We want a motorised test rover for people who already own LEGO Technic pieces and like building ramps and obstacles to drive things over. It's a four-wheeled toy with a small posable driver at dummy controls, for ages nine and up. Children should be able to pull it apart with their fingers and reuse the pieces, so everything has to fit that system: 8 mm pitch, 4.9 mm pin holes with 6.2 x 0.8 mm counterbores, 4.8 mm cross axles and 4.8 x 1.7 mm studs. Only the motor and battery stay closed, and the battery must need a tool to open. We plan 50,000 a year.

Built up, it has to fit a 250 x 150 x 120 mm tray and weigh under 250 g. It should crawl at 0.1 to 0.3 m/s on the flat, climb a 15 degree ramp built from beams, and clear bars 15 mm high between its wheels. Forward, off and reverse on the rover itself are enough; no steering and no remote. Stay at 7.4 V like our other powered kits, and give an hour of play at an average of 2 W. It charges from any USB-C charger. Someone will hold the wheels until the battery is flat, so that must not make it dangerous. It has to pass EN 62115.

I'd like the factory cost at or below 16 euros a set, tooling aside. We have our own moulding hall and toolroom, assembly benches with ultrasonic welding, and the usual suppliers for turned, stamped, cast and extruded parts, springs, motors, batteries and circuit boards. Tell me early if something in here fights the price.

---

**What the ramp and the tray ask for**

At an estimated 215 g the rover weighs 2.1 N. A 15 degree ramp takes 2.1 x sin 15 = 0.54 N, or 0.017 N m at wheels of 31 mm radius. The torque for that is easy; the grip is still open. A held wheel, the room in the tray and the price decide more.

**1. One motor for four wheels**

A motor on each axle needs no long drive, but a second gearmotor of about 36 g would use up nearly all of the 35 g left under the limit, even with the belts and their shaft saved, and adds cost. One motor drives both axles. Each wheel pair shares a through axle, so a wheel in the air doesn't stop its partner.

**2. Belts on a rigid chassis**

A gear train over the 112 mm wheelbase needs many idlers and passes every jam back to the teeth. I use four equal silicone belts from a high cross shaft, two to each axle.

A chassis hinged at axle height would follow bumps better. But a 10 degree swing shortens the belt span from 85 to 77 mm. That takes about 15 mm from a belt stretched by 57 mm, a quarter of its stretch. The chassis therefore stays rigid, and on twisted ground a wheel can lift.

**3. The motor stands up**

The gearmotor is 55.8 mm long, and the cross shaft lies 20.1 mm beyond its nose. Laid lengthwise with that shaft at mid-wheelbase, its tail would reach 76 mm back, past the rear axle at 56 mm. Standing, it passes through the 40.2 x 24.2 mm window of the centre frame and puts the cross shaft midway between the axles, so one belt size serves all four.

The rear belts run inside the rails, 14 mm from the centre line, and the front belts outside them at 30 mm. This makes the front track wider: 128 mm over the wheels.

**4. Speed and torque**

- Two planetary stages of 1 + 48/12 = 5 give 25 to 1. A single stage with the same 12-tooth sun would need a 288-tooth ring, 115 mm across.
- The bevel pair gives 20/12 and the belts 11/3.9. The total is 117.5 to 1.
- The bought motor turns 9,800 rpm at 9 V, so about 7,400 at the 6.8 V that reaches it. That is 63 rpm at the wheels, or 0.20 m/s unloaded.
- Rated torque is 0.002 x 117.5 = 0.235 N m before losses. At an estimated 50% efficiency I count on 0.1 N m, six times what the ramp needs.

I put a bought can motor in our own moulded gearbox. Whether that costs less than a complete bought gearmotor isn't shown, so both must be quoted.

**5. When a child holds the wheels**

Unlimited, the stalled motor (9 V / 1.3 A = 6.9 ohm) would turn 6.8²/6.9 = 6.7 W into heat. The driver holds it to 0.47 A, so 0.47² x 6.9 = 1.5 W. A bimetal protector glued to the can opens at 75 C whatever the current.

At that limit the wheels get about 0.18 N m. Each belt passes an estimated 5.5 N, so four carry 4 x 5.5 x 0.011 = 0.24 N m and the motor stalls first. If only one axle jams, its two belts slip at 0.12 N m.

**6. The mast head**

A PA6 fork on the motor's face carries the output axle and the cross shaft. Each belt strand pulls about 3 N, so each belt pulls 6 N at 49 degrees. The four press the fork down with 4 x 6 x sin 49 = 18 N, so two slit pegs are enough to locate it.

The outer pulleys sit 19 mm outside the shaft's bearings, which end at the floor of the fork's counterbores. That bends the acetal cross shaft with about 117 N mm, or 17 MPa on a 4.78 mm cross section. Acetal yields at about 65 MPa and bears roughly 25 MPa in the reversed bending of a turning shaft, so it will hold, but will creep a little.

**7. Battery at the tail**

Stacked over the mast, the 21 mm high battery unit would bring the height to 127 mm. It sits instead on four studs behind the rear axle. The centre of mass then lies an estimated 20 mm behind the motor and 36 mm ahead of the rear axle. Even at 60 mm above the floor, the rover tips only at about 31 degrees.

The pack holds 7.4 V x 0.3 Ah = 2.2 Wh. A USB-C step-up charger, a 0.75 A resettable fuse, the bridge and a three-position switch share one board. Two screws close the unit.

**8. Fits for fingers**

Pins have slit ends with low beads, for about 15 N in or out. Cross holes clear the axle by 0.04 mm and grip it with four short ribs; a wheel slides at about 25 N. Pins, axles and lever bases are acetal, which springs and runs dry in the beam holes. Beams, wheels and the figure's body are ABS.

**How each family is made**

At 50,000 sets every plastic piece is injection moulded, which suits both the price and the fits.

- Beams, frames and carriers: two plates parting at mid-thickness, with pockets between the holes; slides where holes run sideways.
- Pins: parted lengthwise, with the slits along the pull and core pins from the ends. Axles: parted lengthwise through two arms.
- Wheels: parted between two staggered rows of cleats, so each row draws its own way.
- Bushes and pulleys: split cavity, with slides for the cross hole and the belt wheels' sunk rings.
- Gears: teeth drawn along the axis. The core of the PA6 motor nose forms the ring's teeth.
- Fork: halves that part fore and aft, with slides from the sides, above and below for its holes.
- Motor shell and battery housings: drawn off cores. On shell and nose, slides form the motor's side holes and the rims that stand out from its walls; the battery lid needs them for its two vents. The motor's foot cap is welded in by ultrasound.
- Seat, console, torso and head: hollowed from below. Legs and arms: slides form their sockets. The visor is polycarbonate and the levers are PP.
- Board: two-layer FR4, etched and soldered.
- Bought: motor, protector, foam pad, belts, pack, tape, connectors, switch, screws, and the lead with its strain relief.

**Putting it together**

1. Stand the motor nose on its face. Drop in each carrier and then its planets, and press in the thrust plate.
2. Press the sun on the motor, glue on the protector and solder the lead. Push the motor home, snap on the shell, slide in the strain relief and weld the foot.
3. Pin the two lower beams to the motor, lower the frame over it, and add the front rails and axle carriers.
4. Fit the output axle, fork, bevel pair, cross shaft and inner pulleys.
5. Fit the rear axle, its belt wheels and belts, then the rear rails. Add the outer pulleys, front axle and front belts, then bushes and wheels.
6. Pin on the tail beams, press on the battery unit and plug in the motor. The two-core lead leaves the motor's foot and runs back under the rear carrier.
7. Build the seat, levers and console, and seat the driver.

Belts come off over the shaft ends; the inner ones need the outer belts and the rear rails off first. The welded gearmotor is replaced whole.

**Check against the brief**

- Tray 250 x 150 x 120 mm: met, 226 x 128 x 106 mm including the switch knob.
- Under 250 g: met by estimate, 215 g; to be weighed.
- 0.1 to 0.3 m/s: met by calculation, 0.20 m/s unloaded and about 0.14 m/s at the motor's rated torque.
- 15 degree ramp: torque met. Grip to be tested: hard wheels on a smooth face need a friction coefficient of 0.27, though on open beams the cleats can hook. If they slip, they need rubber treads.
- 15 mm bars: met, 19 mm under the motor.
- System fits: met in nominal size, except that the two holes in the motor's top are 7.5 mm deep where a pin needs 7.8 mm, so a pin there stands 0.3 mm proud; before release they must be 8 mm deep. The pin holes in the wheels and motor nose are straight 4.9 mm ones on polished cores, since a taper for the mould would run from 4.7 or 4.8 to 5.0 mm, tight at one end and loose at the other. In the nose and the fork's foot the holes run on past the pins' beads, which find no edge to click behind, so the pins' grip there is to be tested. Rims round the holes in the motor's shell give full counterbores; its sloping wall alone would leave them only about 0.4 mm deep. The two holes in the motor's top and the fork's shaft holes have full ones too, though the fork's arms, half a beam thick, have them only on the outside. Each belt wheel has a ring sunk 1 mm into both faces to keep its walls near 2 mm; six holes would do that too, but would lie off the 8 mm grid.
- Forward, off, reverse; posable driver; 7.4 V: met, with a three-position switch, joints at hips, shoulders, wrists and neck, and two cells in series.
- Charging from any USB-C charger: to be tested. The model doesn't show the 5.1 kohm resistor that each CC pin needs before such a charger gives 5 V, so the board must get both.
- One hour at 2 W: 2.2/2 = 1.1 h; average draw to be tested. Held at the motor's rated 0.33 A it lasts only about 0.9 h.
- Held wheels and EN 62115: to be tested. The resistors that set the driver's and charger's currents must be checked against the chips' data sheets. Too much current overheats the motor or the pack, so before release the first boards must also be measured, at no more than 0.47 A for the motor and 0.3 A for charging.
- Battery opened only with a tool: met, two screws. Motor closed: met, its foot is welded and its hooks lie about 1 mm deep in windows 2 mm high.
- Rebuilding by finger: to be tested.
- 16 euros: not costed. One motor, one belt size and repeated pieces serve it. The lithium pack, its USB-C charger board and the bench work on the gearmotor fight it, so they must be quoted and the set costed before moulds are ordered.

Weak spots:

- There is no suspension.
- The grips need moulds that hold about 0.01 mm; at 0.1 mm they would range from loose to tight. Our toolroom must confirm that it can hold this.
- Lifting the driver straight up can pry the seat loose, and its stud pin with it, so hold the seat. This stays open: the legs must grip less and the seat reach further back.
- Pressing on the console takes about 28 N, 16 mm ahead of the seat block. That is about 64 MPa in the short axle, close to acetal's yield, so support the post from below. Before release the console's socket must grip by 0.02 mm instead of 0.04, for 14 N and 32 MPa.

design.py (build123d, millimetres) builds the pieces and their assembly, and ends with product, the parts list, where each made piece names the folder of its shop programs. Its other words: bodies: what moves as one, the first standing still; joins: how the copies of a body hold; joints: a tree, each at 0 in the pose drawn; holds_by: the pair that keeps a setting, or hand, or load; couples: gears, screws, belts and cables; rolls: how it runs on the floor; cables: drawn only; order: each copy with the way it comes from, and how far; show: about six seconds of the product at work; comes_out: pulls right out; along: threaded on before the wire is fixed; in_place: wound, tied or threaded where it sits; yearly: how many are made in a year; spec: the ratings, loads, sizes and flows of such a product; drives: what moves each axis. Part 1 of 3:

FILE: design.py
"""Belt-driven test rover of moulded pin-and-beam pieces. X is forward, the motor stands on the Z axis."""
import functools
import math

from build123d import *


# Standard faces of the LEGO Technic system: pin hole, beam, cross axle, stud
PITCH = 8
HOLE_D = 4.9
CBORE_D, CBORE_DEPTH = 6.2, 0.8
BEAM_W, BEAM_T = 7.4, 7.8
AXLE_D, AXLE_ARM, AXLE_EDGE = 4.78, 1.85, 0.3
STUD_D, STUD_H = 4.8, 1.7
# Cross holes and stud sockets are wider than what goes into them, and touch it only with narrow ribs
CROSS_PLAY, CROSS_MOUTH, CROSS_LEAD = 0.04, 5.2, 0.5
CROSS_D = AXLE_D + 2 * CROSS_PLAY
SOCKET_PLAY, SOCKET_DEPTH = 0.07, 1.9
SOCKET_D = STUD_D + 2 * SOCKET_PLAY
RIB_W, RIBS, CROSS_RIB_L = 0.4, 3, 4
PLATE_H, BRICK_H = 3.2, 9.6
PLAY = 0.1  # a piece stands this far inside its cell of the grid
DRAFT = 0.7
SHUT_OFF = 3  # lean of an opening that the mould halves shut on
LEAD_IN = 0.25
POCKET_WALL, POCKET_DEPTH, POCKET_CLEAR = 1.05, 2.9, 3.45  # the recesses between holes

PIN_D, PIN_BORE = 4.8, 2.9
COLLAR_D, COLLAR_L, COLLAR_FLAT = 6, 1.8, 2.7
LIP_H, LIP_W, LIP_BACK, LIP_FRONT, LIP_L = 0.2, 2, 0.3, 0.5, 0.85
LIP_ROOM = 5.6
SLIT_W, SLIT_L = 1.2, 6
RIDGE_W, RIDGE_D = 0.8, 4.93
FLANGE_H = 0.8  # a stud pin lifts what it carries by this

# Layout
WHEEL_R = 31
AXLE_Z = WHEEL_R
AXLE_X = 7 * PITCH
REAR_UNITS, FRONT_UNITS, CROSS_UNITS, SHORT_UNITS = 11, 14, 8, 3  # axle lengths
REAR_ANGLE, FRONT_ANGLE = -8, 187
CROSS_Z = AXLE_Z + 8 * PITCH
RAIL_Y = 3 * PITCH
REAR_BELT_Y, FRONT_BELT_Y = 14, 30  # the rear belts run inside the rails, the front belts outside
RAIL_HOLES = 6
TAIL_HOLES = 11
DECK_Z = AXLE_Z + 3.5 * PITCH  # top of the seat block

# Wheel; z = 0 is the floor of its dish
TREAD_R, RIM_R, WHEEL_WALL = 27.6, 26.4, 1.6
WHEEL_OUT, WHEEL_IN, WHEEL_MID, RIM_STEP = 8, -12, -5.5, 4.5
DISH_R, DISH_FLOOR_R, RECESS_R, RECESS_W = 20.6, 16.3, 21.4, 10
CLEATS, CLEAT_FOOT, CLEAT_TOP, CLEAT_L = 9, 6, 4.8, 4.5
CLEAT_WINDOW, CLEAT_WINDOW_R = (2.8, 2), 28.9
NOTCH_W, NOTCH_DEPTH, NOTCH_H = 3.4, 0.9, 1.6
WHEEL_HOLES, BOSS_D, BOSS_L = 6, 6.9, 7
DIMPLE_R, DIMPLE_BALL, DIMPLE_DEPTH = 13.2, 4, 0.5
SCALLOP_D = 3

# Belt drive
BELT_D, GROOVE_R = 1.7, 0.9
SMALL_PITCH_R = 3.9
LARGE_PITCH_R = 11
BUSH_D, BUSH_WAIST_D, BUSH_FLANGE = 7.4, 6.8, 1.2
BUSH_TURN = 45  # of the cross from the gate, so that the weld line falls in the thick wall between two arms
HALF_T = PITCH / 2 - 2 * PLAY
BELT_WHEEL_D, BELT_WHEEL_RING, BELT_WHEEL_SUNK = 23.6, (4.2, 8.3), 1
BELT_SPAN = math.hypot(AXLE_X, CROSS_Z - AXLE_Z)
BELT_ANGLE = math.degrees(math.atan2(CROSS_Z - AXLE_Z, AXLE_X))

# Bevel pair and its bracket
PRESSURE_ANGLE = 20
BEVEL_MODULE, PINION_TEETH, GEAR_TEETH, BEVEL_FACE, BEVEL_BACKLASH = 1, 12, 20, 3.2, 0.2
PINION_D, GEAR_D = 13.2, 21.6
PINION_BACK, GEAR_BACK, BEVEL_DISC = 11.9, 7.9, 0.95  # the backs from the crossing of the shafts, the disc from the back
GEAR_RECESS_R, GEAR_RECESS_DEPTH, GEAR_RIB, GEAR_EDGE = (4, 7.2), 0.9, 1.4, 0.4
CROSS_ANGLE = 36  # two teeth of the bevel gear
PEG_L, PEG_GRIP, PEG_BAND = 7, 0.09, 2.5  # slit pegs that grip near their tips; the belts hold them down

# Gearmotor; z = 0 is the middle of the pin holes in its foot
MOTOR_Z = AXLE_Z - PITCH
MOTOR_OUTLINE = [(15.5, 5.5), (12, 10.2), (9.6, 10.9), (8.6, 11.9)]  # one quarter, at the seam
MOTOR_FOOT, MOTOR_SEAM, MOTOR_TOP, MOTOR_WALL = -3.9, 30, 51.9, 1.4
MOTOR_HALF_X, MOTOR_HALF_Y = MOTOR_OUTLINE[0][0], MOTOR_OUTLINE[-1][1]
TONGUE_W, TONGUE_TIP_W, TONGUE_H = 16, 11, 2.7
PANEL_W, PANEL_Z, PANEL_DEPTH, PANEL_FRAME, PANEL_FIELD = 9, (9, 21.5), 0.3, 1.2, 0.2
SHOULDER = [(16, 32.2), (11.4, 37.5), (8.6, 36), (5, 33.4)]
SHOULDER_CORES, SHOULDER_CORE_D, SHOULDER_CORE_H = (25.8, 10), 2.2, 3.3  # against sink marks
NOSE_R, NOSE_EDGE, LUG_Z = 11.4, 0.6, 6 * PITCH
HOOK_W, HOOK_T, HOOK_L, BARB, BARB_H, LATCH_MARGIN = 5, 1, 8, 0.5, 1.6, 0.3
SPIGOT_FROM, SPIGOT_T, SPIGOT_H = (8.8, 7), 0.9, 2  # four corner lips centre the nose in the shell
FOOT_CAP, FOOT_LAND, FOOT_SCARF = (28.6, 10), 0.5, 0.5  # closes the shell once the lead is in
PAD_D, PAD_T, PAD_SQUEEZE, PAD_WALL = 6, 3, 0.9, 1.1  # foam under the motor's tail, in a socket of the foot cap
LEAD_D, LEAD_SLOT, LEAD_Z = 1.3, (4, 2.4), -0.3
RELIEF_FLANGE, RELIEF_L = (1.5, 6, 4), 3
RELIEF_X = MOTOR_WALL + 0.4 - MOTOR_HALF_X  # the inside of the shell at the lead
CAN_D, CAN_FLATS, CAN_L, CAN_CAP, CAN_TABS = 20.1, 15.1, 25, 5, 3  # can motor of size 130
CAN_BOSS_D, CAN_BOSS_H, TAB_X = 6.1, 1.6, 6.6
ROTOR_D, ROTOR_L, ROTOR_FLAT = 2, 9, 0.5  # a D-cut shaft, 1.5 over its flat
PROTECTOR, PROTECTOR_Z, PROTECTOR_LEAD_D = (5.4, 2.4, 13.5), 11.3, 1  # size TB02, on a flat of the steel can
CAN_FRONT = 31.2
CAN_TAIL = CAN_FRONT - CAN_L
PAD_Z = CAN_TAIL - CAN_TABS / 2 + PAD_SQUEEZE - PAD_T

# Two planetary stages in one ring
MODULE, SUN_TEETH, PLANET_TEETH, PLANETS = 0.4, 12, 18, 3
RING_TEETH = SUN_TEETH + 2 * PLANET_TEETH
STAGE_RATIO = 1 + RING_TEETH / SUN_TEETH
ORBIT_R = MODULE * (SUN_TEETH + PLANET_TEETH) / 2
ADDENDUM, RING_ADDENDUM, DEDENDUM, BACKLASH = 0.35, 0.3, 0.5, 0.08
TOOTH_LEAD = 0.4  # the ends of all teeth are chamfered, to slide into mesh
THRUST_SEAT_D, THRUST_T, THRUST_TAPER = 20.8, 1.7, 0.025  # seat and plate widen alike, by this on the radius for each mm
JAW_T, JAW_L, JAW_W = 1.3, 6, (9, 7)  # the thrust plate holds the can by its flats and by its round sides
THRUST_LUG_R = CAN_D / 2 + JAW_T
KEYWAY_R = THRUST_LUG_R + 0.7  # leaves room for the gate on the end of a lug
PLANET_T, PLANET_PEG_D, PLANET_BORE = 3, 2.2, 2.4
GEAR_W = PLANET_T - 0.3  # leaves room for the gate on the upper face
CARRIER_D, CARRIER_T, OUTPUT_T, HUB_D = 16.6, 1.3, 1.7, 7.2
RING_Z = CAN_FRONT + THRUST_T
STAGE_1_Z = RING_Z + PLAY
CARRIER_Z = STAGE_1_Z + PLANET_T + PLAY
STAGE_2_Z = CARRIER_Z + CARRIER_T + PLAY
OUTPUT_Z = STAGE_2_Z + PLANET_T + PLAY
RING_H = 7.8
CEILING_Z = OUTPUT_Z + OUTPUT_T + PLAY

# Battery unit, four by eight studs
BOX_X, BOX_Z = -13 * PITCH, AXLE_Z + 1.5 * PITCH + FLANGE_H
BOX_L, BOX_W, BOX_WALL, BOX_FLOOR, BOX_CORNER = 63.8, 31.8, 1.4, 1.1, 0.6
BOX_SEAM, BOX_TOP, BOX_LIP_T, BOX_LIP_H = 14.4, 19.4, 1, 1.4
BOX_SOCKETS = [(x * 2 * PITCH, y * PITCH) for x in (-1, 1) for y in (-1, 1)]  # clear of the pins under the board
VENT, VENT_X, VENT_Z = (3.2, 1), 26, 17.2
SCREW_X, SCREW_D, SCREW_L, SCREW_HEAD = 22.4, 2.2, 9.5, (4, 1.6)
SCREW_CLEAR, SCREW_PILOT, SCREW_BOSS_D = 2.6, 1.75, 4.8
BOARD_L, BOARD_W, BOARD_T, BOARD_CORNER = 58, 26, 1.6, 0.6
BOARD_Z = PLATE_H
BOARD_TOP = BOARD_Z + BOARD_T
BOARD_TAB = (-30.3, 1.9)  # the corner of the tab that carries the charge socket out to the wall
PACK, TAPE_T, PACK_LEAD_D = (35, 20.5, 11.2), 0.8, 0.9  # two cells of size 552030, with their seals and protection board
BAY_PLAY, BAY_WALL, BAY_RIB_X, BAY_Z, BAY_LEAD = 0.6, 1.2, 9, (5, 12.9), 0.4  # the pack's bay in the case
# JST PH sockets and plugs
PH_PITCH, PH_SIDE, PH_DEPTH, PH_H, PH_WALL, PH_FOOT = 2, 3.9, 6, 4.5, 0.5, 0.3
PH_INSERT, PH_GRIP_L = 4.6, 2.25
PH_PIN, PH_PIN_L, PH_DRILL, PH_SIDE_PINS, PH_TOP_PINS = 0.5, 3.4, 0.75, 6.25, 2.8
MOTOR_SOCKET = (25, -15.2)  # middle of the mouth
PACK_SOCKET, PACK_POLES = (25.5, 7.8), 3  # middle of the pins: plus, minus, thermistor
# USB Type-C receptacle
CHARGE_SOCKET = (-31.5, 7.4)  # middle of the mouth
USB_W, USB_H, USB_L, USB_SHELL, USB_INSERT, USB_TONGUE = 8.94, 3.16, 6.8, 0.3, 6.2, (6.7, 4.5, 0.7)
USB_LEGS, USB_LEG, USB_SLOT = (2.6, 6.4), (0.8, 1.9), (1.2, 0.6)  # the legs stand so far behind the mouth
LAMP_AT, LAMP_WINDOW = (-22.1, 11.5), (2, 1.2)
SWITCH_AT, SWITCH, SWITCH_KNOB, SWITCH_TRAVEL = (-27.6, -6), (10.6, 4.5, 4.4), (2, 4, 1.5), 2
SWITCH_PINS_X, SWITCH_PINS, SWITCH_PIN_L, SWITCH_DRILL, SWITCH_LUGS, SWITCH_LUG_D = SWITCH_AT[0] + 1, 4, 3, 0.9, 10.2, 1.5

# Seat, levers and console
SEAT_Z = DECK_Z + FLANGE_H
SEAT_OUTLINE = [(-3.9, 3.9), (3.9, 3.9), (5, 7.9), (15.9, 7.9)]  # one half, from the stud pin under it
SEAT_STUD_X, BRICK_WALL = 12, 1.3
TILE_GROOVE = 0.3
POST_REACH, POST_H = 16, 12
POST_X = AXLE_X + 1.5 * PITCH + POST_REACH
CONSOLE_Z = DECK_Z - PITCH / 2 + POST_H + FLANGE_H
LEVER_BASE_D, LEVER_BASE_H, LEVER_PIVOT_Z, LEVER_SLOT, LEVER_PIVOT_D = 6.8, 6, 4.2, 1.6, 1.4
LEVER_RING = 0.9  # the slot runs down to this ring, on which the two halves spring apart
LEVER_HUB_D, LEVER_D, LEVER_L, LEVER_BALL, LEVER_STUB = 2.6, 1.4, 13, 2.4, 0.45
LEVER_LEAN, LEVER_SPLAY = 52, 14

# Figure
HIP_X, HIP_H, THIGH_R = 61.5, 3.9, 3.5
HIP_Z = SEAT_Z + PLATE_H + HIP_H
WAIST_Z = HIP_Z + 5.3
FIGURE_W, FIGURE_D = 15.4, 7.8
HIP_DISC, HIP_PLATE, HIP_PEG_D, HIP_PEG_L, WAIST_PEG_D, WAIST_PEG_L = 1.4, 1.2, 3, 3.3, 4.6, 3
KNOB_H, KNOB_W, KNOB_SLIT = 0.12, 1.4, 1  # the slit pegs of hips and arms click in behind a wall
THIGH_POCKET, THIGH_POCKET_R = (3.8, 2.4), 1.2
LEG_L, LEG_T, FOOT_H, FOOT_L = 10.5, 5.9, 3, 7.8
TORSO_H, TORSO_TOP_W, NECK_L = 12.4, 11.2, 3.6
SHOULDER_Z, SHOULDER_Y, SHOULDER_PEG_D, SHOULDER_PEG_L = 9, 6.5, 3.2, 3.1
ARM_D, ARM_Y, UPPER_ARM, ELBOW_R, FOREARM, ARM_DROP = 4.3, 9.2, 3.2, 3, 3.6, 45
WRIST_D, WRIST_L, HAND_D, HAND_GRIP, HAND_L, HAND_GAP, CUFF_L = 2.4, 3, 5.2, 3.1, 3, 2.7, 1
WRIST_BORE_L = WRIST_L + 0.5  # clears the hand's gate
HEAD_D, HEAD_H, HEAD_EDGE, HEAD_STUD_BORE = 9.8, 8.2, 1.8, 2.9
HELMET_R, HELMET_Z, HELMET_NECK_R = 7.1, 6, 6.4
FACE_Z, FACE_X = (2.8, 8.4), 2
VISOR_T, VISOR_H, VISOR_PIP_D = 1.1, 6.4, 1.6
VISOR_Z = HELMET_Z  # it turns about the middle of the crown

# Interference, on the diameter. GRIP: ribs and slit pegs, which slide or turn under the fingers and need moulds that hold about 0.01.
# FIRM: a single stud that stays on while what sits on it is turned or lifted off. PIVOT_GRIP: the smallest pivots, which spring. PRESS: what stays together, or grips a wall that gives.
GRIP, FIRM, PIVOT_GRIP, PRESS = 0.02, 0.04, 0.04, 0.05
UP = (Align.CENTER, Align.CENTER, Align.MIN)
DOWN = (Align.CENTER, Align.CENTER, Align.MAX)
SIDES = (-1, 1)


# ---------------------------------------------------------------- shared features

def polar(radius, degrees):
    return radius * math.cos(math.radians(degrees)), radius * math.sin(math.radians(degrees))


def lean(height):
    """How far a drafted wall leans over this height."""
    return height * math.tan(math.radians(DRAFT))


def cross(across, arm, edge=0):
    """Section of a cross axle or of its hole."""
    with BuildSketch() as section:
        Rectangle(across + 1, arm)
        Rectangle(arm, across + 1)
        Circle(across / 2, mode=Mode.INTERSECT)
        if edge:
            fillet(vertices().filter_by(lambda corner: min(abs(corner.X), abs(corner.Y)) > edge), edge)
    return section.sketch


def ribs(diameter, count):
    """Section of the ribs that pinch a peg of this diameter; one lies on +Y."""
    with BuildSketch() as section:
        with PolarLocations(0, count, start_angle=90):
            Rectangle(diameter, RIB_W, align=(Align.MIN, Align.CENTER))
        Circle((diameter - GRIP) / 2, mode=Mode.SUBTRACT)
    return section.sketch


def cross_hole(length, through=True):
    """Up from its countersunk mouth at z = 0. The flanks are clear; a short rib bears on the tip of each arm, so that it slides at about 25 N."""
    with BuildPart() as hole:
        extrude(cross(CROSS_D, AXLE_ARM + 2 * CROSS_PLAY, AXLE_EDGE), length)
        extrude(ribs(AXLE_D, 4).moved(Pos(0, 0, length / 2)), CROSS_RIB_L / 2 if through else length / 2, both=through, mode=Mode.SUBTRACT)
        with Locations(*[Pos(), Pos(0, 0, length) * Rot(180, 0, 0)][:1 + through]):
            Cone(CROSS_MOUTH / 2, CROSS_MOUTH / 2 - CROSS_LEAD, CROSS_LEAD, align=UP)
    return hole.part


def socket(depth=SOCKET_DEPTH, diameter=STUD_D):
    """The ribbed socket of a stud or peg, up from its mouth at z = 0; a stud leaves it at about 5 N."""
    with BuildPart() as hole:
        Cylinder(diameter / 2 + SOCKET_PLAY, depth, align=UP)
        extrude(ribs(diameter, RIBS), depth, mode=Mode.SUBTRACT)
    return hole.part


def firm_socket(interference=FIRM):
    """A plain socket that grips its stud all round, up from its mouth at z = 0; on a hollow stud it holds about 7 N for each 0.01."""
    with BuildPart() as hole:
        Cylinder((STUD_D - interference) / 2, SOCKET_DEPTH, align=UP)
    return hole.part


@functools.cache
def pin_hole():
    """A pin hole along Z with a counterbore at each end."""
    with BuildPart() as hole:
        Cylinder(HOLE_D / 2, BEAM_T)
        with Locations(*[Rot(turn, 0, 0) * Pos(0, 0, BEAM_T / 2 - CBORE_DEPTH) for turn in (0, 180)]):
            Cone(CBORE_D / 2 - 0.04, CBORE_D / 2, 1, align=UP)
    return hole.part


@functools.cache
def side_hole():
    """A pin hole along Z with a counterbore at +Z only; its other end opens into a window."""
    with BuildPart() as hole:
        Cylinder(HOLE_D / 2, PITCH)
        with Locations((0, 0, BEAM_T / 2 - CBORE_DEPTH)):
            Cylinder(CBORE_D / 2, 1, align=UP)
    return hole.part


def facing(x, y, way):
    """A place at (x, y) whose Z points level, at the angle way from X."""
    return Pos(x, y) * Rot(0, 0, way) * Rot(0, 90, 0)


def recesses(floor, holes, solid=()):
    """What cores out both faces of a beam: its floor, less the patches that stay solid, is sunk to the counterbores, and deeper between the holes."""
    with BuildSketch() as sunk:
        add(floor)
        for x, y, length, width in solid:
            with Locations((x, y)):
                Rectangle(length, width, mode=Mode.SUBTRACT)
    with BuildSketch() as deep:
        offset(sunk.sketch, -0.05, kind=Kind.INTERSECTION, mode=Mode.ADD)
        with Locations(*holes):
            Circle(POCKET_CLEAR, mode=Mode.SUBTRACT)
    with BuildPart() as cores:
        for face in sunk.faces().filter_by(lambda patch: patch.area > 3):
            extrude(face, -CBORE_DEPTH, taper=2)
        for face in deep.faces().filter_by(lambda patch: patch.area > 3):
            extrude(face.moved(Pos(0, 0, -CBORE_DEPTH)), CBORE_DEPTH - POCKET_DEPTH)
    top = cores.part.moved(Pos(0, 0, BEAM_T / 2))
    return top + top.mirror(Plane.XY)


def peg(diameter, length):
    """A peg or stud up from z = 0, with a lead-in at its end."""
    with BuildPart() as body:
        Cylinder(diameter / 2, length, align=UP)
        chamfer(body.edges().sort_by(Axis.Z)[-1], LEAD_IN)
    return body.part


def lips(diameter, height, width):
    """Two beads on the +X and -X sides of a slit pin, up from z = 0, with a ramp to pull out and a ramp to push in."""
    radius = diameter / 2
    with BuildPart() as beads:
        with BuildSketch(Plane.XZ):
            Polygon((0, 0), (radius, 0), (radius + height, LIP_BACK), (radius + height, LIP_L - LIP_FRONT), (radius - 0.1, LIP_L), (0, LIP_L), align=None)
        revolve(axis=Axis.Z)
        Box(2 * diameter, width, LIP_L, align=UP, mode=Mode.INTERSECT)
    return beads.part


def knobbed_peg(diameter, wall):
    """A slit peg up from z = 0 that turns in a wall so thick, and whose knobs click in behind it."""
    with BuildPart() as body:
        add(peg(diameter, wall + LIP_L))
        with Locations((0, 0, wall)):
            add(lips(diameter, KNOB_H, KNOB_W))
        with BuildSketch(Plane.XZ):
            with Locations((0, wall + LIP_L)):
                SlotOverall(2 * (wall + LIP_L), KNOB_SLIT, rotation=90)
        extrude(amount=diameter, both=True, mode=Mode.SUBTRACT)
    return body.part


def rounded(length, width, radius):
    with BuildSketch() as plan:
        RectangleRounded(length, width, radius)
    return plan.sketch


# ---------------------------------------------------------------- beams and frames

def beam_plan(holes, leg, width):
    with BuildSketch() as plan:
        with Locations(((holes - 1) * PITCH / 2, 0)):
            SlotCenterToCenter((holes - 1) * PITCH, width)
        if leg:
            with Locations((0, -PITCH / 2)):
                SlotCenterToCenter(PITCH, width, rotation=90)
    return plan.sketch


def beam(holes, leg=False):
    """A beam along X from its first hole; an L-beam has one more hole beside that one."""
    places = [(k * PITCH, 0) for k in range(holes)] + [(0, -PITCH)] * leg
    with BuildPart() as body:
        extrude(beam_plan(holes, False, BEAM_W), BEAM_T / 2, both=True, taper=DRAFT)
        if leg:
            extrude(beam_plan(2, False, BEAM_W).rotate(Axis.Z, -90), BEAM_T / 2, both=True, taper=DRAFT)
        with Locations(*places):
            add(pin_hole(), mode=Mode.SUBTRACT)
        add(recesses(beam_plan(holes, leg, BEAM_W - 2 * POCKET_WALL), places), mode=Mode.SUBTRACT)
    return body.part


def make_beam_3():
    return beam(3)


def make_beam_5():
    return beam(5)


def make_tail_beam():
    return beam(TAIL_HOLES)


def make_l_beam():
    return beam(RAIL_HOLES, leg=True)


def make_centre_frame():
    length, width = 7 * PITCH - 2 * PLAY, 5 * PITCH - 2 * PLAY
    window = (length - 2 * BEAM_T, width - 2 * BEAM_T)
    upright = [(x * PITCH, y * 2 * PITCH) for x in (-3, -1, 1, 3) for y in SIDES] + [(x * 3 * PITCH, 0) for x in SIDES]
    across = [(x * 2 * PITCH, y * 2 * PITCH) for x in (-1, 0, 1) for y in SIDES]
    along = [(x * 3 * PITCH, y * PITCH) for x in SIDES for y in SIDES]
    with BuildSketch() as floor:
        RectangleRounded(length - 2 * POCKET_WALL, width - 2 * POCKET_WALL, BEAM_W / 2 - POCKET_WALL)
        Rectangle(window[0] + 2 * POCKET_WALL, window[1] + 2 * POCKET_WALL, mode=Mode.SUBTRACT)
    with BuildPart() as frame:
        extrude(rounded(length, width, BEAM_W / 2), BEAM_T / 2, both=True, taper=DRAFT)
        extrude(rounded(*window, 0.3), PITCH / 2, both=True, taper=-DRAFT, mode=Mode.SUBTRACT)
        with Locations(*upright):
            add(pin_hole(), mode=Mode.SUBTRACT)
        with Locations(*[facing(x, y, math.copysign(90, y)) for x, y in across], *[facing(x, y, 180 * (x < 0)) for x, y in along]):
            add(side_hole(), mode=Mode.SUBTRACT)
        # on the inner faces the counterbores run out to top and bottom, so that the mould opens
        with BuildSketch() as reliefs:
            with GridLocations(2 * PITCH, 0, 3, 1):
                Rectangle(CBORE_D, window[1] + 2 * CBORE_DEPTH)
        extrude(reliefs.sketch, PITCH / 2, both=True, taper=-DRAFT, mode=Mode.SUBTRACT)
        with BuildSketch() as reliefs:
            with GridLocations(0, 2 * PITCH, 1, 2):
                Rectangle(window[0] + 2 * CBORE_DEPTH, CBORE_D - 0.2)
        extrude(reliefs.sketch, PITCH / 2, both=True, taper=-DRAFT, mode=Mode.SUBTRACT)
        solid = [(x, y, 2 * POCKET_CLEAR + 0.2, PITCH) for x, y in across] + [(x, y, PITCH, 2 * POCKET_CLEAR + 0.2) for x, y in along]
        add(recesses(floor.sketch, upright, solid), mode=Mode.SUBTRACT)
    return frame.part


def make_axle_carrier():
    """Three by five holes, pinned to the frame at -X; the axle crosses its fourth row"""
    length, width = 5 * PITCH - 2 * PLAY, 3 * PITCH - 2 * PLAY
    upright = [(x * PITCH, y * PITCH) for x in (0, 2) for y in (-1, 0, 1)] + [(-2 * PITCH, 0), (-PITCH, 0)]
    windows = [(-PITCH - 0.25, y * PITCH, PITCH + 1.3, LIP_ROOM) for y in SIDES] + [(PITCH, 0, CBORE_D, PITCH + 0.4)]
    with BuildPart() as carrier:
        extrude(rounded(length, width, 1.5), BEAM_T / 2, both=True, taper=DRAFT)
        with Locations(*upright):
            add(pin_hole(), mode=Mode.SUBTRACT)
        with Locations(*[facing(-2 * PITCH, y * PITCH, 180) for y in SIDES], *[facing(PITCH, y * PITCH, y * 90) for y in SIDES]):
            add(side_hole(), mode=Mode.SUBTRACT)
        for x, y, *size in windows:
            extrude(rounded(*size, 0.3).moved(Pos(x, y)), PITCH / 2, both=True, taper=-DRAFT, mode=Mode.SUBTRACT)
        solid = [(-1.5 * PITCH, y * PITCH, 2 * PITCH + 2.8, PITCH + 2) for y in SIDES] + [(PITCH, 0, PITCH + 2, width)]
        add(recesses(rounded(length - 2 * POCKET_WALL, width - 2 * POCKET_WALL, 0.6), upright, solid), mode=Mode.SUBTRACT)
    return carrier.part


def make_seat_block():
    """Three by three holes; the front middle one is a cross hole along X for the console."""
    size = 3 * PITCH - 2 * PLAY
    upright = [(x * PITCH, y * PITCH) for x in (-1, 0, 1) for y in (-1, 0, 1) if (x, y) != (1, 0)]
    with BuildPart() as block:
        extrude(rounded(size, size, 1), BEAM_T / 2, both=True, taper=DRAFT)
        with Locations(*upright):
            add(pin_hole(), mode=Mode.SUBTRACT)
        with Locations(Pos(size / 2, 0) * Rot(0, -90, 0)):
            add(cross_hole(PITCH - PLAY, through=False), mode=Mode.SUBTRACT)
        inner = size - 2 * POCKET_WALL
        add(recesses(rounded(inner, inner, 0.3), upright, [(PITCH, 0, PITCH + 2, 2 * POCKET_CLEAR)]), mode=Mode.SUBTRACT)
    return block.part


# ---------------------------------------------------------------- pins, axles, bushes

@functools.cache
def pin_end(units):
    """One end of a friction pin, up from the collar's middle: a slit tube with two ridges, and two lips for each beam."""
    tip = units * PITCH - PLAY
    with BuildPart() as end:
        with BuildSketch():
            Circle(RIDGE_D / 2)
            Rectangle(RIDGE_D + 1, RIDGE_W, mode=Mode.INTERSECT)
        extrude(amount=tip - 2)
        Cylinder(PIN_D / 2, tip - 0.2, align=UP)
        with Locations((0, 0, tip - 0.2)):
            Cone(PIN_D / 2, PIN_D / 2 - 0.2, 0.2, align=UP)
        with Locations(*[(0, 0, tip - LIP_L - k * PITCH) for k in range(units)]):
            add(lips(PIN_D, LIP_H, LIP_W))
        with BuildSketch(Plane.XZ):
            with Locations((0, tip)):
                SlotOverall(2 * (SLIT_L + (units - 1) * PITCH), SLIT_W, rotation=90)
        extrude(amount=PIN_D, both=True, mode=Mode.SUBTRACT)
    return end.part


def pin_bore(length):
    """The drafted core of one end."""
    with BuildPart() as bore:
        Cone(PIN_BORE / 2 - lean(length), PIN_BORE / 2, length, align=UP)
    return bore.part


def friction_pin(units):
    with BuildPart() as pin:
        Cylinder(COLLAR_D / 2, COLLAR_L)
        split(bisect_by=Plane.YZ.offset(COLLAR_FLAT), keep=Keep.BOTTOM)  # for the gate
        add(pin_end(units))
        add(pin_end(1), rotation=(180, 0, 0))
        with Locations((0, 0, (units - 1) * PITCH / 2)):
            add(pin_bore((units + 1) * PITCH / 2), mode=Mode.SUBTRACT)
            add(pin_bore((units + 1) * PITCH / 2), rotation=(180, 0, 0), mode=Mode.SUBTRACT)
    return pin.part


def make_pin():
    return friction_pin(1)


def make_long_pin():
    return friction_pin(2)


def make_stud_pin():
    with BuildPart() as pin:
        with Locations((0, 0, -COLLAR_L / 2)):
            Cylinder(COLLAR_D / 2, COLLAR_L / 2 + FLANGE_H, align=UP)
        add(peg(STUD_D, FLANGE_H + STUD_H))
        add(pin_end(1), rotation=(180, 0, 0))
        add(pin_bore(PITCH), rotation=(180, 0, 0), mode=Mode.SUBTRACT)
        add(pin_bore(FLANGE_H + STUD_H), mode=Mode.SUBTRACT)
    return pin.part


def axle(units):
    length = units * PITCH - 2 * PLAY
    with BuildPart() as envelope:
        Cylinder(AXLE_D / 2 + PLAY, length)
        chamfer(envelope.edges().filter_by(GeomType.CIRCLE), 0.5 + PLAY)
    with BuildPart() as rod:
        extrude(cross(AXLE_D, AXLE_ARM, AXLE_EDGE), length / 2, both=True)
        add(envelope.part, mode=Mode.INTERSECT)
    return rod.part


def make_short_axle():
    return axle(SHORT_UNITS)


def make_cross_shaft():
    return axle(CROSS_UNITS)


def make_rear_axle():
    return axle(REAR_UNITS)


def make_front_axle():
    return axle(FRONT_UNITS)


def pulley(diameter, pitch_radius, turn=0):
    """Half a pitch wide, with a round groove for the belt."""
    middle = pitch_radius - BELT_D / 2 + GROOVE_R
    with BuildPart() as wheel:
        with BuildSketch(Plane.XZ):
            Rectangle(diameter / 2, HALF_T, align=(Align.MIN, Align.CENTER))
            with Locations((middle + 1, 0)):
                SlotCenterToCenter(2, 2 * GROOVE_R, mode=Mode.SUBTRACT)
        revolve(axis=Axis.Z)
        with Locations(Pos(0, 0, -HALF_T / 2) * Rot(0, 0, turn)):
            add(cross_hole(HALF_T), mode=Mode.SUBTRACT)
    return wheel.part


def make_half_bush():
    return pulley(BUSH_D, SMALL_PITCH_R, BUSH_TURN)


def make_belt_wheel():
    """A ring is sunk into each face, so that the walls stay thin."""
    inner, outer = BELT_WHEEL_RING
    with BuildPart() as wheel:
        add(pulley(BELT_WHEEL_D, LARGE_PITCH_R))
        with BuildSketch(Plane.XZ):
            with Locations(*[((inner + outer) / 2, side * HALF_T / 2) for side in SIDES]):
                Rectangle(outer - inner, 2 * BELT_WHEEL_SUNK)
        revolve(axis=Axis.Z, mode=Mode.SUBTRACT)
    return wheel.part


def make_bush():
    with BuildPart() as bush:
        Cylinder(BUSH_WAIST_D / 2, BEAM_T)
        with Locations(*[(0, 0, side * (BEAM_T - BUSH_FLANGE) / 2) for side in SIDES]):
            Cylinder(BUSH_D / 2, BUSH_FLANGE)
        with Locations(Pos(0, 0, -BEAM_T / 2) * Rot(0, 0, BUSH_TURN)):
            add(cross_hole(BEAM_T), mode=Mode.SUBTRACT)
    return bush.part


def make_belt():
    """Stretched from the small pulley at the origin to the large one along X."""
    slope = 90 + math.degrees(math.asin((LARGE_PITCH_R - SMALL_PITCH_R) / BELT_SPAN))
    x1, y1 = polar(SMALL_PITCH_R, slope)
    x2, y2 = polar(LARGE_PITCH_R, slope)
    x2 += BELT_SPAN
    with BuildPart() as belt:
        with BuildLine() as middle:
            Line((x1, y1), (x2, y2))
            ThreePointArc((x2, y2), (BELT_SPAN + LARGE_PITCH_R, 0), (x2, -y2))
            Line((x2, -y2), (x1, -y1))
            ThreePointArc((x1, -y1), (-SMALL_PITCH_R, 0), (x1, y1))
        with BuildSketch(Plane(origin=(x1, y1, 0), z_dir=(x2 - x1, y2 - y1, 0))):
            Circle(BELT_D / 2)
        sweep(path=middle.wire())
    return belt.part


# ---------------------------------------------------------------- wheel

def dish(grown):
    """The hollow of the wheel's face, with a recess at each outer hole; grown by a wall it is the back of that hollow."""
    depth = WHEEL_OUT + grown
    with BuildPart() as bays:
        with PolarLocations(0, WHEEL_HOLES // 2):
            add(extrude(rounded(3 * RECESS_R, RECESS_W + 2 * grown, 1), depth, taper=-2, mode=Mode.PRIVATE))
        Cone(RECESS_R + grown - 0.4, RECESS_R + grown, depth, align=UP, mode=Mode.INTERSECT)
    with BuildPart() as hollow:
        with Locations((0, 0, -grown)):
            Cone(DISH_FLOOR_R + grown / 2, DISH_R + 1.1 * grown, depth, align=UP)
            add(bays.part)
    return hollow.part


def make_wheel():
    holes = [polar(ring * PITCH, k * 360 / WHEEL_HOLES) for ring in (1, 2) for k in range(WHEEL_HOLES)]
    inner = TREAD_R - WHEEL_WALL
    with BuildSketch() as cleat:
        Polygon((inner + 0.5, -CLEAT_FOOT / 2), (WHEEL_R + 0.1, -CLEAT_TOP / 2), (WHEEL_R + 0.1, CLEAT_TOP / 2), (inner + 0.5, CLEAT_FOOT / 2), align=None)
        Circle(WHEEL_R, mode=Mode.INTERSECT)
    with BuildPart() as lug:
        extrude(cleat.sketch, CLEAT_L, taper=DRAFT)
        extrude(rounded(*CLEAT_WINDOW[::-1], 0.3).moved(Pos(CLEAT_WINDOW_R, 0)), CLEAT_L, taper=-DRAFT, mode=Mode.SUBTRACT)
    with BuildPart() as back:
        with BuildSketch(Plane.XZ):
            Polygon((0, WHEEL_IN), (inner, WHEEL_IN), (inner - 0.25, RIM_STEP - WHEEL_WALL), (RIM_R - WHEEL_WALL, RIM_STEP - WHEEL_WALL),
                    (RIM_R - WHEEL_WALL - 0.2, WHEEL_OUT - WHEEL_WALL), (0, WHEEL_OUT - WHEEL_WALL), align=None)
        revolve(axis=Axis.Z)
        add(dish(WHEEL_WALL), mode=Mode.SUBTRACT)
        with Locations(*[(x, y, -BOSS_L) for x, y in holes]):
            Cone(BOSS_D / 2 - lean(BOSS_L), BOSS_D / 2, BOSS_L, align=UP, mode=Mode.SUBTRACT)
        with Locations((0, 0, PLAY - PITCH)):
            Cone(BOSS_D / 2 - lean(PITCH), BOSS_D / 2, PITCH - PLAY, align=UP, mode=Mode.SUBTRACT)
        with Locations((0, 0, WHEEL_IN)), PolarLocations(inner + 0.1, 2 * CLEATS):
            Cone(SCALLOP_D / 2 - 0.3, SCALLOP_D / 2, RIM_STEP - WHEEL_IN, align=UP, mode=Mode.SUBTRACT)
    with BuildPart() as wheel:
        with BuildSketch(Plane.XZ):
            Polygon((0, WHEEL_IN), (TREAD_R - 0.1, WHEEL_IN), (TREAD_R, WHEEL_MID), (TREAD_R - 0.15, RIM_STEP), (RIM_R + 0.1, RIM_STEP), (RIM_R, WHEEL_OUT), (0, WHEEL_OUT), align=None)
        revolve(axis=Axis.Z)
        with Locations((0, 0, WHEEL_MID)):
            with PolarLocations(0, CLEATS):
                add(lug.part)
            with PolarLocations(0, CLEATS, start_angle=180 / CLEATS):
                add(lug.part, rotation=(180, 0, 0))
        add(back.part, mode=Mode.SUBTRACT)
        add(dish(0), mode=Mode.SUBTRACT)
        with Locations((0, 0, WHEEL_OUT)), PolarLocations(RIM_R, 2 * CLEATS):
            Box(2 * NOTCH_DEPTH, NOTCH_W, NOTCH_H, align=DOWN, mode=Mode.SUBTRACT)
        with Locations(*holes):
            Cylinder(HOLE_D / 2, PITCH, align=DOWN, mode=Mode.SUBTRACT)
            Cylinder(CBORE_D / 2, CBORE_DEPTH, align=DOWN, mode=Mode.SUBTRACT)
        with Locations((0, 0, DIMPLE_BALL - DIMPLE_DEPTH)), PolarLocations(DIMPLE_R, WHEEL_HOLES, start_angle=180 / WHEEL_HOLES):
            Sphere(DIMPLE_BALL, arc_size2=-45, mode=Mode.SUBTRACT, align=None)
        Cylinder(CBORE_D / 2, CBORE_DEPTH, align=DOWN, mode=Mode.SUBTRACT)
        with Locations((0, 0, PLAY - PITCH)):
            add(cross_hole(PITCH - PLAY - CBORE_DEPTH), mode=Mode.SUBTRACT)
    return wheel.part


# ---------------------------------------------------------------- gears

def half_tooth(radius, pitch_radius, thickness):
    """Half the angle, in degrees, that an involute tooth spans at this radius."""
    involute = lambda angle: math.tan(angle) - angle
    pressure = math.radians(PRESSURE_ANGLE)
    base = pitch_radius * math.cos(pressure)
    return math.degrees(thickness / 2 / pitch_radius + involute(pressure) - involute(math.acos(min(base / radius, 1))))


def spur(teeth, tip, root, backlash, turn=0):
    """Outline of an involute gear with a tooth at the angle turn."""
    pitch_r = MODULE * teeth / 2
    foot = max(pitch_r * math.cos(math.radians(PRESSURE_ANGLE)), pitch_r - root)
    radii = (foot, (foot + pitch_r + tip) / 2, pitch_r + tip)
    flank = [(r, half_tooth(r, pitch_r, math.pi * MODULE / 2 - backlash / 2)) for r in radii]
    with BuildSketch() as outline:
        with BuildLine():
            for k in range(teeth):
                middle, following = turn + 360 * k / teeth, turn + 360 * (k + 1) / teeth
                rising, falling = ([polar(r, middle + side * half) for r, half in flank] for side in SIDES)
                ThreePointArc(rising)
                Line(rising[-1], falling[-1])
                ThreePointArc(falling)
                gap = [polar(pitch_r - root, middle + flank[0][1]), polar(pitch_r - root, following - flank[0][1])]
                Polyline(*([falling[0], *gap, polar(foot, following - flank[0][1])] if foot > pitch_r - root else gap))
        make_face()
    return outline.sketch


def toothed(teeth, tip, width, ends=(0, 1)):
    """A spur gear up from z = 0, with its teeth chamfered at the lower (0) and upper (1) end."""
    root, outside = MODULE * teeth / 2 - DEDENDUM - 0.05, MODULE * teeth / 2 + tip + 0.05
    with BuildPart() as gear:
        extrude(spur(teeth, tip, DEDENDUM, BACKLASH), width)
        with BuildSketch(Plane.XZ):
            for end in ends:
                Polygon((root, end * width), (outside, end * width), (outside, abs(end * width - TOOTH_LEAD)), align=None)
        revolve(axis=Axis.Z, mode=Mode.SUBTRACT)
    return gear.part


def bevel(teeth, mate, diameter, back, turn):
    """A straight bevel gear: its back on z = 0, the crossing of the shafts at z = back, a gap at the angle turn."""
    cone = math.atan2(teeth, mate)
    distance = BEVEL_MODULE * math.hypot(teeth, mate) / 2
    virtual_r = distance * math.tan(cone)

    def on_cone(height, along):
        """Radius and z of a point that lies height over the pitch cone at the heel, scaled toward the crossing."""
        return (along * (distance * math.sin(cone) + height * math.cos(cone)), back - along * (distance * math.cos(cone) - height * math.sin(cone)))

    def gap_section(along):
        flanks = []
        for side in SIDES:
            points = []
            for height in (-1.25 * BEVEL_MODULE, 0, 1.3 * BEVEL_MODULE):
                half = math.radians(half_tooth(virtual_r + height, virtual_r, math.pi * BEVEL_MODULE / 2 - BEVEL_BACKLASH / 2))
                across = (virtual_r + height) * (math.pi * BEVEL_MODULE / 2 / virtual_r - half)
                r, z = on_cone(height, 1)
                x = r * math.cos(across / r)
                points.append(Vector(x, side * r * math.sin(across / r), z - back + (x - r) * math.tan(cone)) * along + Vector(0, 0, back))
            flanks.append(points)
        with BuildLine() as outline:
            for points in flanks:
                ThreePointArc(points)
            Line(flanks[0][0], flanks[1][0])
            Line(flanks[0][-1], flanks[1][-1])
        return Face(outline.wire())

    toe = 1 - BEVEL_FACE / distance
    tip_r, tip_z = on_cone(0.95 * BEVEL_MODULE, 1)
    rim_z = back - (back - tip_z) * diameter / 2 / tip_r
    toe_tip, toe_root = on_cone(0.95 * BEVEL_MODULE, toe), on_cone(-1.4 * BEVEL_MODULE, toe)
    with BuildPart() as gap:
        loft([gap_section(0.6), gap_section(1.4)], ruled=True)
        with Locations((0, 0, BEVEL_DISC)):
            Box(2 * diameter, 2 * diameter, back, align=UP, mode=Mode.INTERSECT)
    with BuildPart() as gear:
        with BuildSketch(Plane.XZ):
            Polygon((0, 0), (diameter / 2, 0), (diameter / 2, rim_z), toe_tip, toe_root, (0, toe_root[1]), align=None)
        revolve(axis=Axis.Z)
        with PolarLocations(0, teeth, start_angle=turn):
            add(gap.part, mode=Mode.SUBTRACT)
    return gear.part


def make_bevel_pinion():
    with BuildPart() as pinion:
        add(bevel(PINION_TEETH, GEAR_TEETH, PINION_D, PINION_BACK, 180 / PINION_TEETH))
        add(cross_hole(pinion.faces().filter_by(Plane.XY).sort_by(Axis.Z)[-1].center().Z), mode=Mode.SUBTRACT)
    return pinion.part


def make_bevel_gear():
    with BuildPart() as gear:
        add(bevel(GEAR_TEETH, PINION_TEETH, GEAR_D, GEAR_BACK, 0))
        fillet(gear.faces().sort_by(Axis.Z)[0].edges(), GEAR_EDGE)
        Cylinder(BUSH_D / 2, HALF_T, align=UP)
        with BuildSketch():
            Circle(GEAR_RECESS_R[1])
            Circle(GEAR_RECESS_R[0], mode=Mode.SUBTRACT)
            Rectangle(GEAR_D, GEAR_RIB, mode=Mode.SUBTRACT)
            Rectangle(GEAR_RIB, GEAR_D, mode=Mode.SUBTRACT)
        extrude(amount=GEAR_RECESS_DEPTH, mode=Mode.SUBTRACT)
        add(cross_hole(HALF_T), mode=Mode.SUBTRACT)
    return gear.part


def make_gear_bracket():
    """A fork on the motor's face (z = 0) that bears the output axle and the cross shaft."""
    half, eye_z = 1.5 * PITCH - PLAY, CROSS_Z - MOTOR_Z - MOTOR_TOP
    with BuildPart() as bracket:
        with BuildSketch(Plane.YZ):
            Rectangle(2 * half, eye_z + BEAM_W, align=(Align.CENTER, Align.MIN))
        extrude(amount=BEAM_W / 2, both=True, taper=DRAFT)
        with BuildSketch(Plane.YZ):
            with Locations((0, PITCH)):
                Rectangle(2 * (half - HALF_T), eye_z, align=(Align.CENTER, Align.MIN))
        extrude(amount=BEAM_W / 2, both=True, taper=-DRAFT, mode=Mode.SUBTRACT)
        with BuildSketch(Plane.XZ):
            SlotCenterToCenter(2 * eye_z, BEAM_W, rotation=90)
        extrude(amount=half, both=True, mode=Mode.INTERSECT)
        Cylinder(HOLE_D / 2, 2 * PITCH + 2, mode=Mode.SUBTRACT)
        with Locations((0, 0, 0), (0, 0, PITCH)):
            Cylinder(CBORE_D / 2, 2 * CBORE_DEPTH, mode=Mode.SUBTRACT)
        with Locations(*[Pos(0, 0, z) * facing(0, y * PITCH, y * 90) for z in (PITCH / 2, eye_z) for y in SIDES]):
            add(side_hole(), mode=Mode.SUBTRACT)
        for y in SIDES:
            with Locations((0, y * PITCH, 0.2)):
                Cylinder(PIN_D / 2, PEG_L - PEG_BAND + 0.2, align=DOWN)
            with Locations((0, y * PITCH, PEG_BAND - PEG_L)):
                Cylinder((HOLE_D + PEG_GRIP) / 2, PEG_BAND - 0.5, align=DOWN)
            with Locations((0, y * PITCH, 0.5 - PEG_L)):
                Cone(HOLE_D / 2 - 0.4, (HOLE_D + PEG_GRIP) / 2, 0.5, align=DOWN)
            with Locations((0, y * PITCH, -0.5)):
                Box(PITCH, SLIT_W, PEG_L, align=DOWN, mode=Mode.SUBTRACT)
    return bracket.part


# ---------------------------------------------------------------- gearmotor

def motor_plan(z, inset=0):
    """The motor's section at height z, narrower all round by inset."""
    quarter = MOTOR_OUTLINE
    half = quarter + [(-x, y) for x, y in reversed(quarter)]
    with BuildSketch() as plan:
        Polygon(*half, *[(-x, -y) for x, y in half], align=None)
        if inset:
            offset(amount=-inset, kind=Kind.INTERSECTION)
    return plan.sketch.moved(Pos(0, 0, z))


def tongue(grown):
    """The dark tongues that reach down into the flat faces of the shell."""
    with BuildPart() as both:
        with BuildSketch(Plane.XZ):
            Polygon((-TONGUE_TIP_W / 2 - grown, MOTOR_SEAM - TONGUE_H - grown), (TONGUE_TIP_W / 2 + grown, MOTOR_SEAM - TONGUE_H - grown),
                    (TONGUE_W / 2 + grown, MOTOR_SEAM), (-TONGUE_W / 2 - grown, MOTOR_SEAM), align=None)
        extrude(amount=MOTOR_HALF_Y + grown, both=True)
    return both.part


def foot_plug():
    """The plate of the foot cap, and its opening in the shell: a land, and a scarf for the ultrasonic weld."""
    with BuildPart() as plate:
        extrude(rounded(*FOOT_CAP, 1).moved(Pos(0, 0, MOTOR_FOOT)), MOTOR_WALL)
        chamfer(plate.edges().group_by(Axis.Z)[-1], FOOT_SCARF, MOTOR_WALL - FOOT_LAND, reference=plate.faces().sort_by(Axis.Z)[-1])
    return plate.part


def make_motor_shell():
    height, floor = MOTOR_SEAM - MOTOR_FOOT, MOTOR_FOOT + MOTOR_WALL
    boss_y = PITCH / 2 + COLLAR_L / 2
    with BuildPart() as room:
        loft([motor_plan(floor, MOTOR_WALL + lean(height - MOTOR_WALL)), motor_plan(MOTOR_SEAM, MOTOR_WALL)], ruled=True)
        for y in SIDES:
            with BuildSketch(Plane.XZ.offset(-y * boss_y)):  # bosses round the pin holes
                for x in SIDES:
                    with Locations((x * PITCH, 0)):
                        Circle(BEAM_W / 2)
                        Rectangle(BEAM_W, PITCH / 2, align=(Align.CENTER, Align.MAX))
            extrude(amount=-y * PITCH, mode=Mode.SUBTRACT)
    with BuildPart() as shell:
        loft([motor_plan(MOTOR_FOOT, lean(height)), motor_plan(MOTOR_SEAM)], ruled=True)
        with Locations(*[Pos(x * PITCH, 0) * Rot(90, 0, 0) for x in SIDES]):  # rims, for the full depth of the counterbores
            Cylinder(BEAM_W / 2, 2 * MOTOR_HALF_Y)
        add(room.part, mode=Mode.SUBTRACT)
        add(tongue(PLAY), mode=Mode.SUBTRACT)
        add(foot_plug(), mode=Mode.SUBTRACT)
        for y in SIDES:
            with Locations(*[Pos(x * PITCH, y * PITCH) * Rot(90, 0, 0) for x in SIDES]):
                Cylinder(HOLE_D / 2, PITCH, mode=Mode.SUBTRACT)
            with Locations(*[Pos(x * PITCH, y * 1.5 * PITCH) * Rot(90, 0, 0) for x in SIDES]):
                Cylinder(CBORE_D / 2, COLLAR_L, mode=Mode.SUBTRACT)
            with Locations((0, y * (MOTOR_HALF_Y - 0.2), sum(PANEL_Z) / 2)):
                Box(PANEL_W, 2 * PANEL_DEPTH, PANEL_Z[1] - PANEL_Z[0], mode=Mode.SUBTRACT)
            with Locations((0, y * (MOTOR_HALF_Y - 0.2 - PANEL_DEPTH), sum(PANEL_Z) / 2)):
                Box(PANEL_W - 2 * PANEL_FRAME, 2 * PANEL_FIELD, PANEL_Z[1] - PANEL_Z[0] - 2 * PANEL_FRAME)
        with Locations(*[(x * MOTOR_HALF_X, 0, MOTOR_SEAM - HOOK_L + BARB_H + PLAY) for x in SIDES]):
            Box(4 * MOTOR_WALL, HOOK_W + 2 * LATCH_MARGIN, BARB_H + PLAY + LATCH_MARGIN, align=DOWN, mode=Mode.SUBTRACT)
        with Locations((-MOTOR_HALF_X, 0, LEAD_Z + LEAD_SLOT[1] / 2)):  # open below, so that the finished lead slides in
            Box(4 * MOTOR_WALL, LEAD_SLOT[0], PITCH, align=DOWN, mode=Mode.SUBTRACT)
    return shell.part


def make_motor_foot():
    """Its tab shuts the lead's slot; its socket steadies the motor's tail and holds the pad that presses the motor home."""
    bore, top = CAN_BOSS_D / 2 + PLAY, CAN_TAIL - LATCH_MARGIN
    with BuildPart() as cap:
        add(foot_plug())
        with Locations((RELIEF_X, 0, MOTOR_FOOT)):
            Box(MOTOR_WALL - PLAY, LEAD_SLOT[0] - PLAY, LEAD_Z - LEAD_SLOT[1] / 2 - MOTOR_FOOT, align=(Align.MAX, Align.CENTER, Align.MIN))
        with Locations((0, 0, MOTOR_FOOT)):
            Cone(bore + PAD_WALL + lean(top - MOTOR_FOOT), bore + PAD_WALL, top - MOTOR_FOOT, align=UP)
            Cone(bore + lean(PAD_Z - MOTOR_FOOT), bore, PAD_Z - PAD_WALL - MOTOR_FOOT, align=UP, mode=Mode.SUBTRACT)
        with Locations((0, 0, top)):
            Cone(bore - lean(top - PAD_Z), bore, top - PAD_Z, align=DOWN, mode=Mode.SUBTRACT)
        chamfer(cap.edges().group_by(Axis.Z)[-1].sort_by(SortBy.RADIUS)[0], 0.3)
    return cap.part


def make_motor_pad():
    with BuildPart() as pad:
        Cylinder(PAD_D / 2, PAD_T, align=UP)
    return pad.part


def thrust_lugs(reach, width):
    """Section of the two lugs that key the thrust plate in the nose."""
    with BuildSketch() as lugs:
        Circle(reach)
        Rectangle(3 * reach, width, mode=Mode.INTERSECT)
    return lugs.sketch

def make_motor_nose():
    hook_x, hook_tip = MOTOR_HALF_X - MOTOR_WALL - 0.2, MOTOR_SEAM - HOOK_L
    with BuildPart() as tongues:
        extrude(motor_plan(MOTOR_SEAM), -TONGUE_H)
        loft([motor_plan(MOTOR_SEAM, MOTOR_WALL), motor_plan(MOTOR_SEAM - TONGUE_H, MOTOR_WALL - 0.1)], ruled=True, mode=Mode.SUBTRACT)
        add(tongue(0), mode=Mode.INTERSECT)
    with BuildPart() as hook:
        with BuildSketch(Plane.XZ):
            Polygon((hook_x, MOTOR_SEAM), (hook_x - HOOK_T - 0.15, MOTOR_SEAM), (hook_x - HOOK_T, hook_tip), (hook_x - 0.2, hook_tip),
                    (hook_x + BARB + 0.1, hook_tip + BARB_H - 0.2), (hook_x + BARB + 0.1, hook_tip + BARB_H), (hook_x, hook_tip + BARB_H), align=None)
        extrude(amount=HOOK_W / 2, both=True)
    with BuildSketch() as spigot:
        add(motor_plan(0, MOTOR_WALL + PLAY))
        add(motor_plan(0, MOTOR_WALL + PLAY + SPIGOT_T), mode=Mode.SUBTRACT)
        Rectangle(2 * SPIGOT_FROM[0], 2 * MOTOR_HALF_Y, mode=Mode.SUBTRACT)
        Rectangle(2 * MOTOR_HALF_X, 2 * SPIGOT_FROM[1], mode=Mode.SUBTRACT)
    with BuildPart() as nose:
        loft([motor_plan(MOTOR_SEAM), motor_plan(MOTOR_SEAM + PITCH, lean(PITCH))], ruled=True)
        with BuildSketch(Plane.XZ):
            side = [(SHOULDER[0][0], MOTOR_SEAM), *SHOULDER]
            Polygon(*side, *[(-x, z) for x, z in reversed(side)], align=None)
        extrude(amount=MOTOR_HALF_X, both=True, mode=Mode.INTERSECT)
        with Locations((0, 0, MOTOR_SEAM)):
            Cone(NOSE_R + lean(MOTOR_TOP - MOTOR_SEAM), NOSE_R, MOTOR_TOP - MOTOR_SEAM, align=UP)
        fillet(nose.edges().sort_by(Axis.Z)[-1], NOSE_EDGE)
        with Locations(*[Pos(x * PITCH, 0, LUG_Z) * Rot(90, 0, 0) for x in SIDES]):
            Cylinder(BEAM_W / 2, 2 * MOTOR_HALF_Y)
        with Locations(*[(0, y * PITCH, MOTOR_TOP) for y in SIDES]):  # a wall round the counterbores in the top
            Cylinder(BEAM_W / 2, BEAM_W, align=DOWN)
        with Locations(*[Pos(0, 0, LUG_Z) * facing(x * PITCH, 0, y * 90) for x in SIDES for y in SIDES]):
            Cylinder(HOLE_D / 2, 1.5 * PITCH, align=UP, mode=Mode.SUBTRACT)
            with Locations((0, 0, MOTOR_HALF_Y - CBORE_DEPTH)):
                Cylinder(CBORE_D / 2, 1, align=UP, mode=Mode.SUBTRACT)
        add(tongues.part)
        extrude(spigot.sketch.moved(Pos(0, 0, MOTOR_SEAM)), SPIGOT_H, dir=(0, 0, -1), taper=2)
        with PolarLocations(0, 2):
            add(hook.part)
        # inside: seat and keyways of the thrust plate, ring gear with its entry cone, room of the output carrier, its bearing
        with Locations((0, 0, MOTOR_SEAM)):
            Cone(THRUST_SEAT_D / 2 + THRUST_TAPER * (RING_Z - MOTOR_SEAM), THRUST_SEAT_D / 2, RING_Z - MOTOR_SEAM, align=UP, mode=Mode.SUBTRACT)
            Cone(THRUST_SEAT_D / 2 + LEAD_IN, THRUST_SEAT_D / 2, CAN_FRONT - MOTOR_SEAM, align=UP, mode=Mode.SUBTRACT)
        extrude(thrust_lugs(KEYWAY_R, JAW_W[1] + PLAY).moved(Pos(0, 0, MOTOR_SEAM)), RING_Z - MOTOR_SEAM, taper=DRAFT, mode=Mode.SUBTRACT)
        with Locations((0, 0, RING_Z)):
            Cone(MODULE * RING_TEETH / 2 + DEDENDUM + 0.05, MODULE * RING_TEETH / 2 - RING_ADDENDUM - 0.05, TOOTH_LEAD, align=UP, mode=Mode.SUBTRACT)
        ring = spur(RING_TEETH, DEDENDUM, RING_ADDENDUM, -BACKLASH, 180 / RING_TEETH)
        extrude(ring.moved(Pos(0, 0, RING_Z)), RING_H, mode=Mode.SUBTRACT)
        with Locations((0, 0, RING_Z)):
            Cone(CARRIER_D / 2 + 0.8, CARRIER_D / 2 + 0.5, CEILING_Z - RING_Z, align=UP, mode=Mode.SUBTRACT)
        with Locations((0, 0, CEILING_Z)):
            Cone(HUB_D / 2 + PLAY, HUB_D / 2 + PLAY - lean(MOTOR_TOP - CEILING_Z), MOTOR_TOP - CEILING_Z, align=UP, mode=Mode.SUBTRACT)
        with Locations(*[(0, y * PITCH, MOTOR_TOP) for y in SIDES]):
            Cylinder(HOLE_D / 2, PEG_L + 0.5, align=DOWN, mode=Mode.SUBTRACT)
            Cylinder(CBORE_D / 2, CBORE_DEPTH, align=DOWN, mode=Mode.SUBTRACT)
        with Locations((0, 0, MOTOR_SEAM)), GridLocations(*SHOULDER_CORES, 2, 2):
            Cone(SHOULDER_CORE_D / 2, SHOULDER_CORE_D / 2 - 0.1, SHOULDER_CORE_H, align=UP, mode=Mode.SUBTRACT)
    return nose.part


def make_thrust_plate():
    """Pressed into the nose, it shuts the gearbox and centres the motor on the ring; four jaws hold the can."""
    with BuildSketch() as jaws:
        add(can_plan(0, 2 * THRUST_LUG_R))
        add(can_plan(0, CAN_D - PRESS), mode=Mode.SUBTRACT)
        with Locations(*[(x * (JAW_W[0] + CAN_D) / 2, y * (JAW_W[1] + CAN_D) / 2) for x in SIDES for y in SIDES]):
            Rectangle(CAN_D, CAN_D, mode=Mode.SUBTRACT)
    with BuildPart() as plate:
        Cone((THRUST_SEAT_D + PRESS) / 2 + THRUST_TAPER * THRUST_T, (THRUST_SEAT_D + PRESS) / 2, THRUST_T, align=UP)
        chamfer(plate.edges().sort_by(Axis.Z)[-1], LEAD_IN)
        extrude(thrust_lugs(THRUST_LUG_R, JAW_W[1]), THRUST_T)
        Hole((CAN_BOSS_D - PRESS) / 2)
        Cone(CAN_BOSS_D / 2 + LEAD_IN, CAN_BOSS_D / 2 - LEAD_IN, 2 * LEAD_IN, align=UP, mode=Mode.SUBTRACT)
        extrude(jaws.sketch, JAW_L, dir=(0, 0, -1), taper=DRAFT)
    return plate.part


def make_sun():
    with BuildPart() as sun:
        add(toothed(SUN_TEETH, MODULE, GEAR_W))
        with BuildSketch():
            Circle((ROTOR_D - PRESS) / 2)
            with Locations((ROTOR_FLAT, 0)):
                Rectangle(ROTOR_D, 2 * ROTOR_D, align=(Align.MIN, Align.CENTER), mode=Mode.SUBTRACT)
        extrude(amount=GEAR_W, mode=Mode.SUBTRACT)
    return sun.part


def make_planet():
    with BuildPart() as planet:
        add(toothed(PLANET_TEETH, ADDENDUM, GEAR_W))
        Hole(PLANET_BORE / 2)
    return planet.part


def carrier_disc(thickness):
    """A disc on z = 0 with the planets' pegs under it."""
    with BuildPart() as disc:
        with PolarLocations(ORBIT_R, PLANETS):
            Cylinder(PLANET_PEG_D / 2, PLANET_T - PLAY, align=DOWN)
        chamfer(disc.edges().group_by(Axis.Z)[0], 0.3)
        Cylinder(CARRIER_D / 2, thickness, align=UP)
    return disc.part


def make_first_carrier():
    with BuildPart() as carrier:
        add(carrier_disc(CARRIER_T))
        with Locations((0, 0, CARRIER_T)):
            add(toothed(SUN_TEETH, MODULE, PLANET_T + PLAY, ends=[1]))
        Hole(ROTOR_D / 2 + PLAY)
    return carrier.part


def make_output_carrier():
    top = MOTOR_TOP - OUTPUT_Z - PLAY
    with BuildPart() as carrier:
        add(carrier_disc(OUTPUT_T))
        with Locations((0, 0, OUTPUT_T)):
            Cone(HUB_D / 2, HUB_D / 2 - lean(top - OUTPUT_T), top - OUTPUT_T, align=UP)
        chamfer(carrier.edges().sort_by(Axis.Z)[-1], 0.3)
        with Locations(Pos(0, 0, top) * Rot(180, 0, 0)):
            add(cross_hole(BEAM_T - PLAY, through=False), mode=Mode.SUBTRACT)
    return carrier.part


def can_plan(z, diameter):
    with BuildSketch(Plane.XY.offset(z)) as plan:
        Circle(diameter / 2)
        Rectangle(diameter + 1, CAN_FLATS + diameter - CAN_D, mode=Mode.INTERSECT)
    return plan.sketch


def make_motor_can():
    with BuildPart() as can:
        extrude(can_plan(0, CAN_D), CAN_CAP - CAN_L)
        fillet(can.faces().sort_by(Axis.Z)[-1].edges(), 0.9)
        extrude(can_plan(CAN_CAP - CAN_L, CAN_D - 1), -CAN_CAP)
        Cylinder(CAN_BOSS_D / 2, CAN_BOSS_H, align=UP)
        Cylinder(ROTOR_D / 2 + 0.02, 2 * CAN_BOSS_H + 2, mode=Mode.SUBTRACT)
        with Locations((0, 0, -CAN_L)):
            Cylinder(CAN_BOSS_D / 2, CAN_TABS / 2, align=DOWN)
        with Locations(*[(x * TAB_X, 0, -CAN_L) for x in SIDES]):
            Box(0.4, 2, CAN_TABS, align=DOWN)
    return can.part
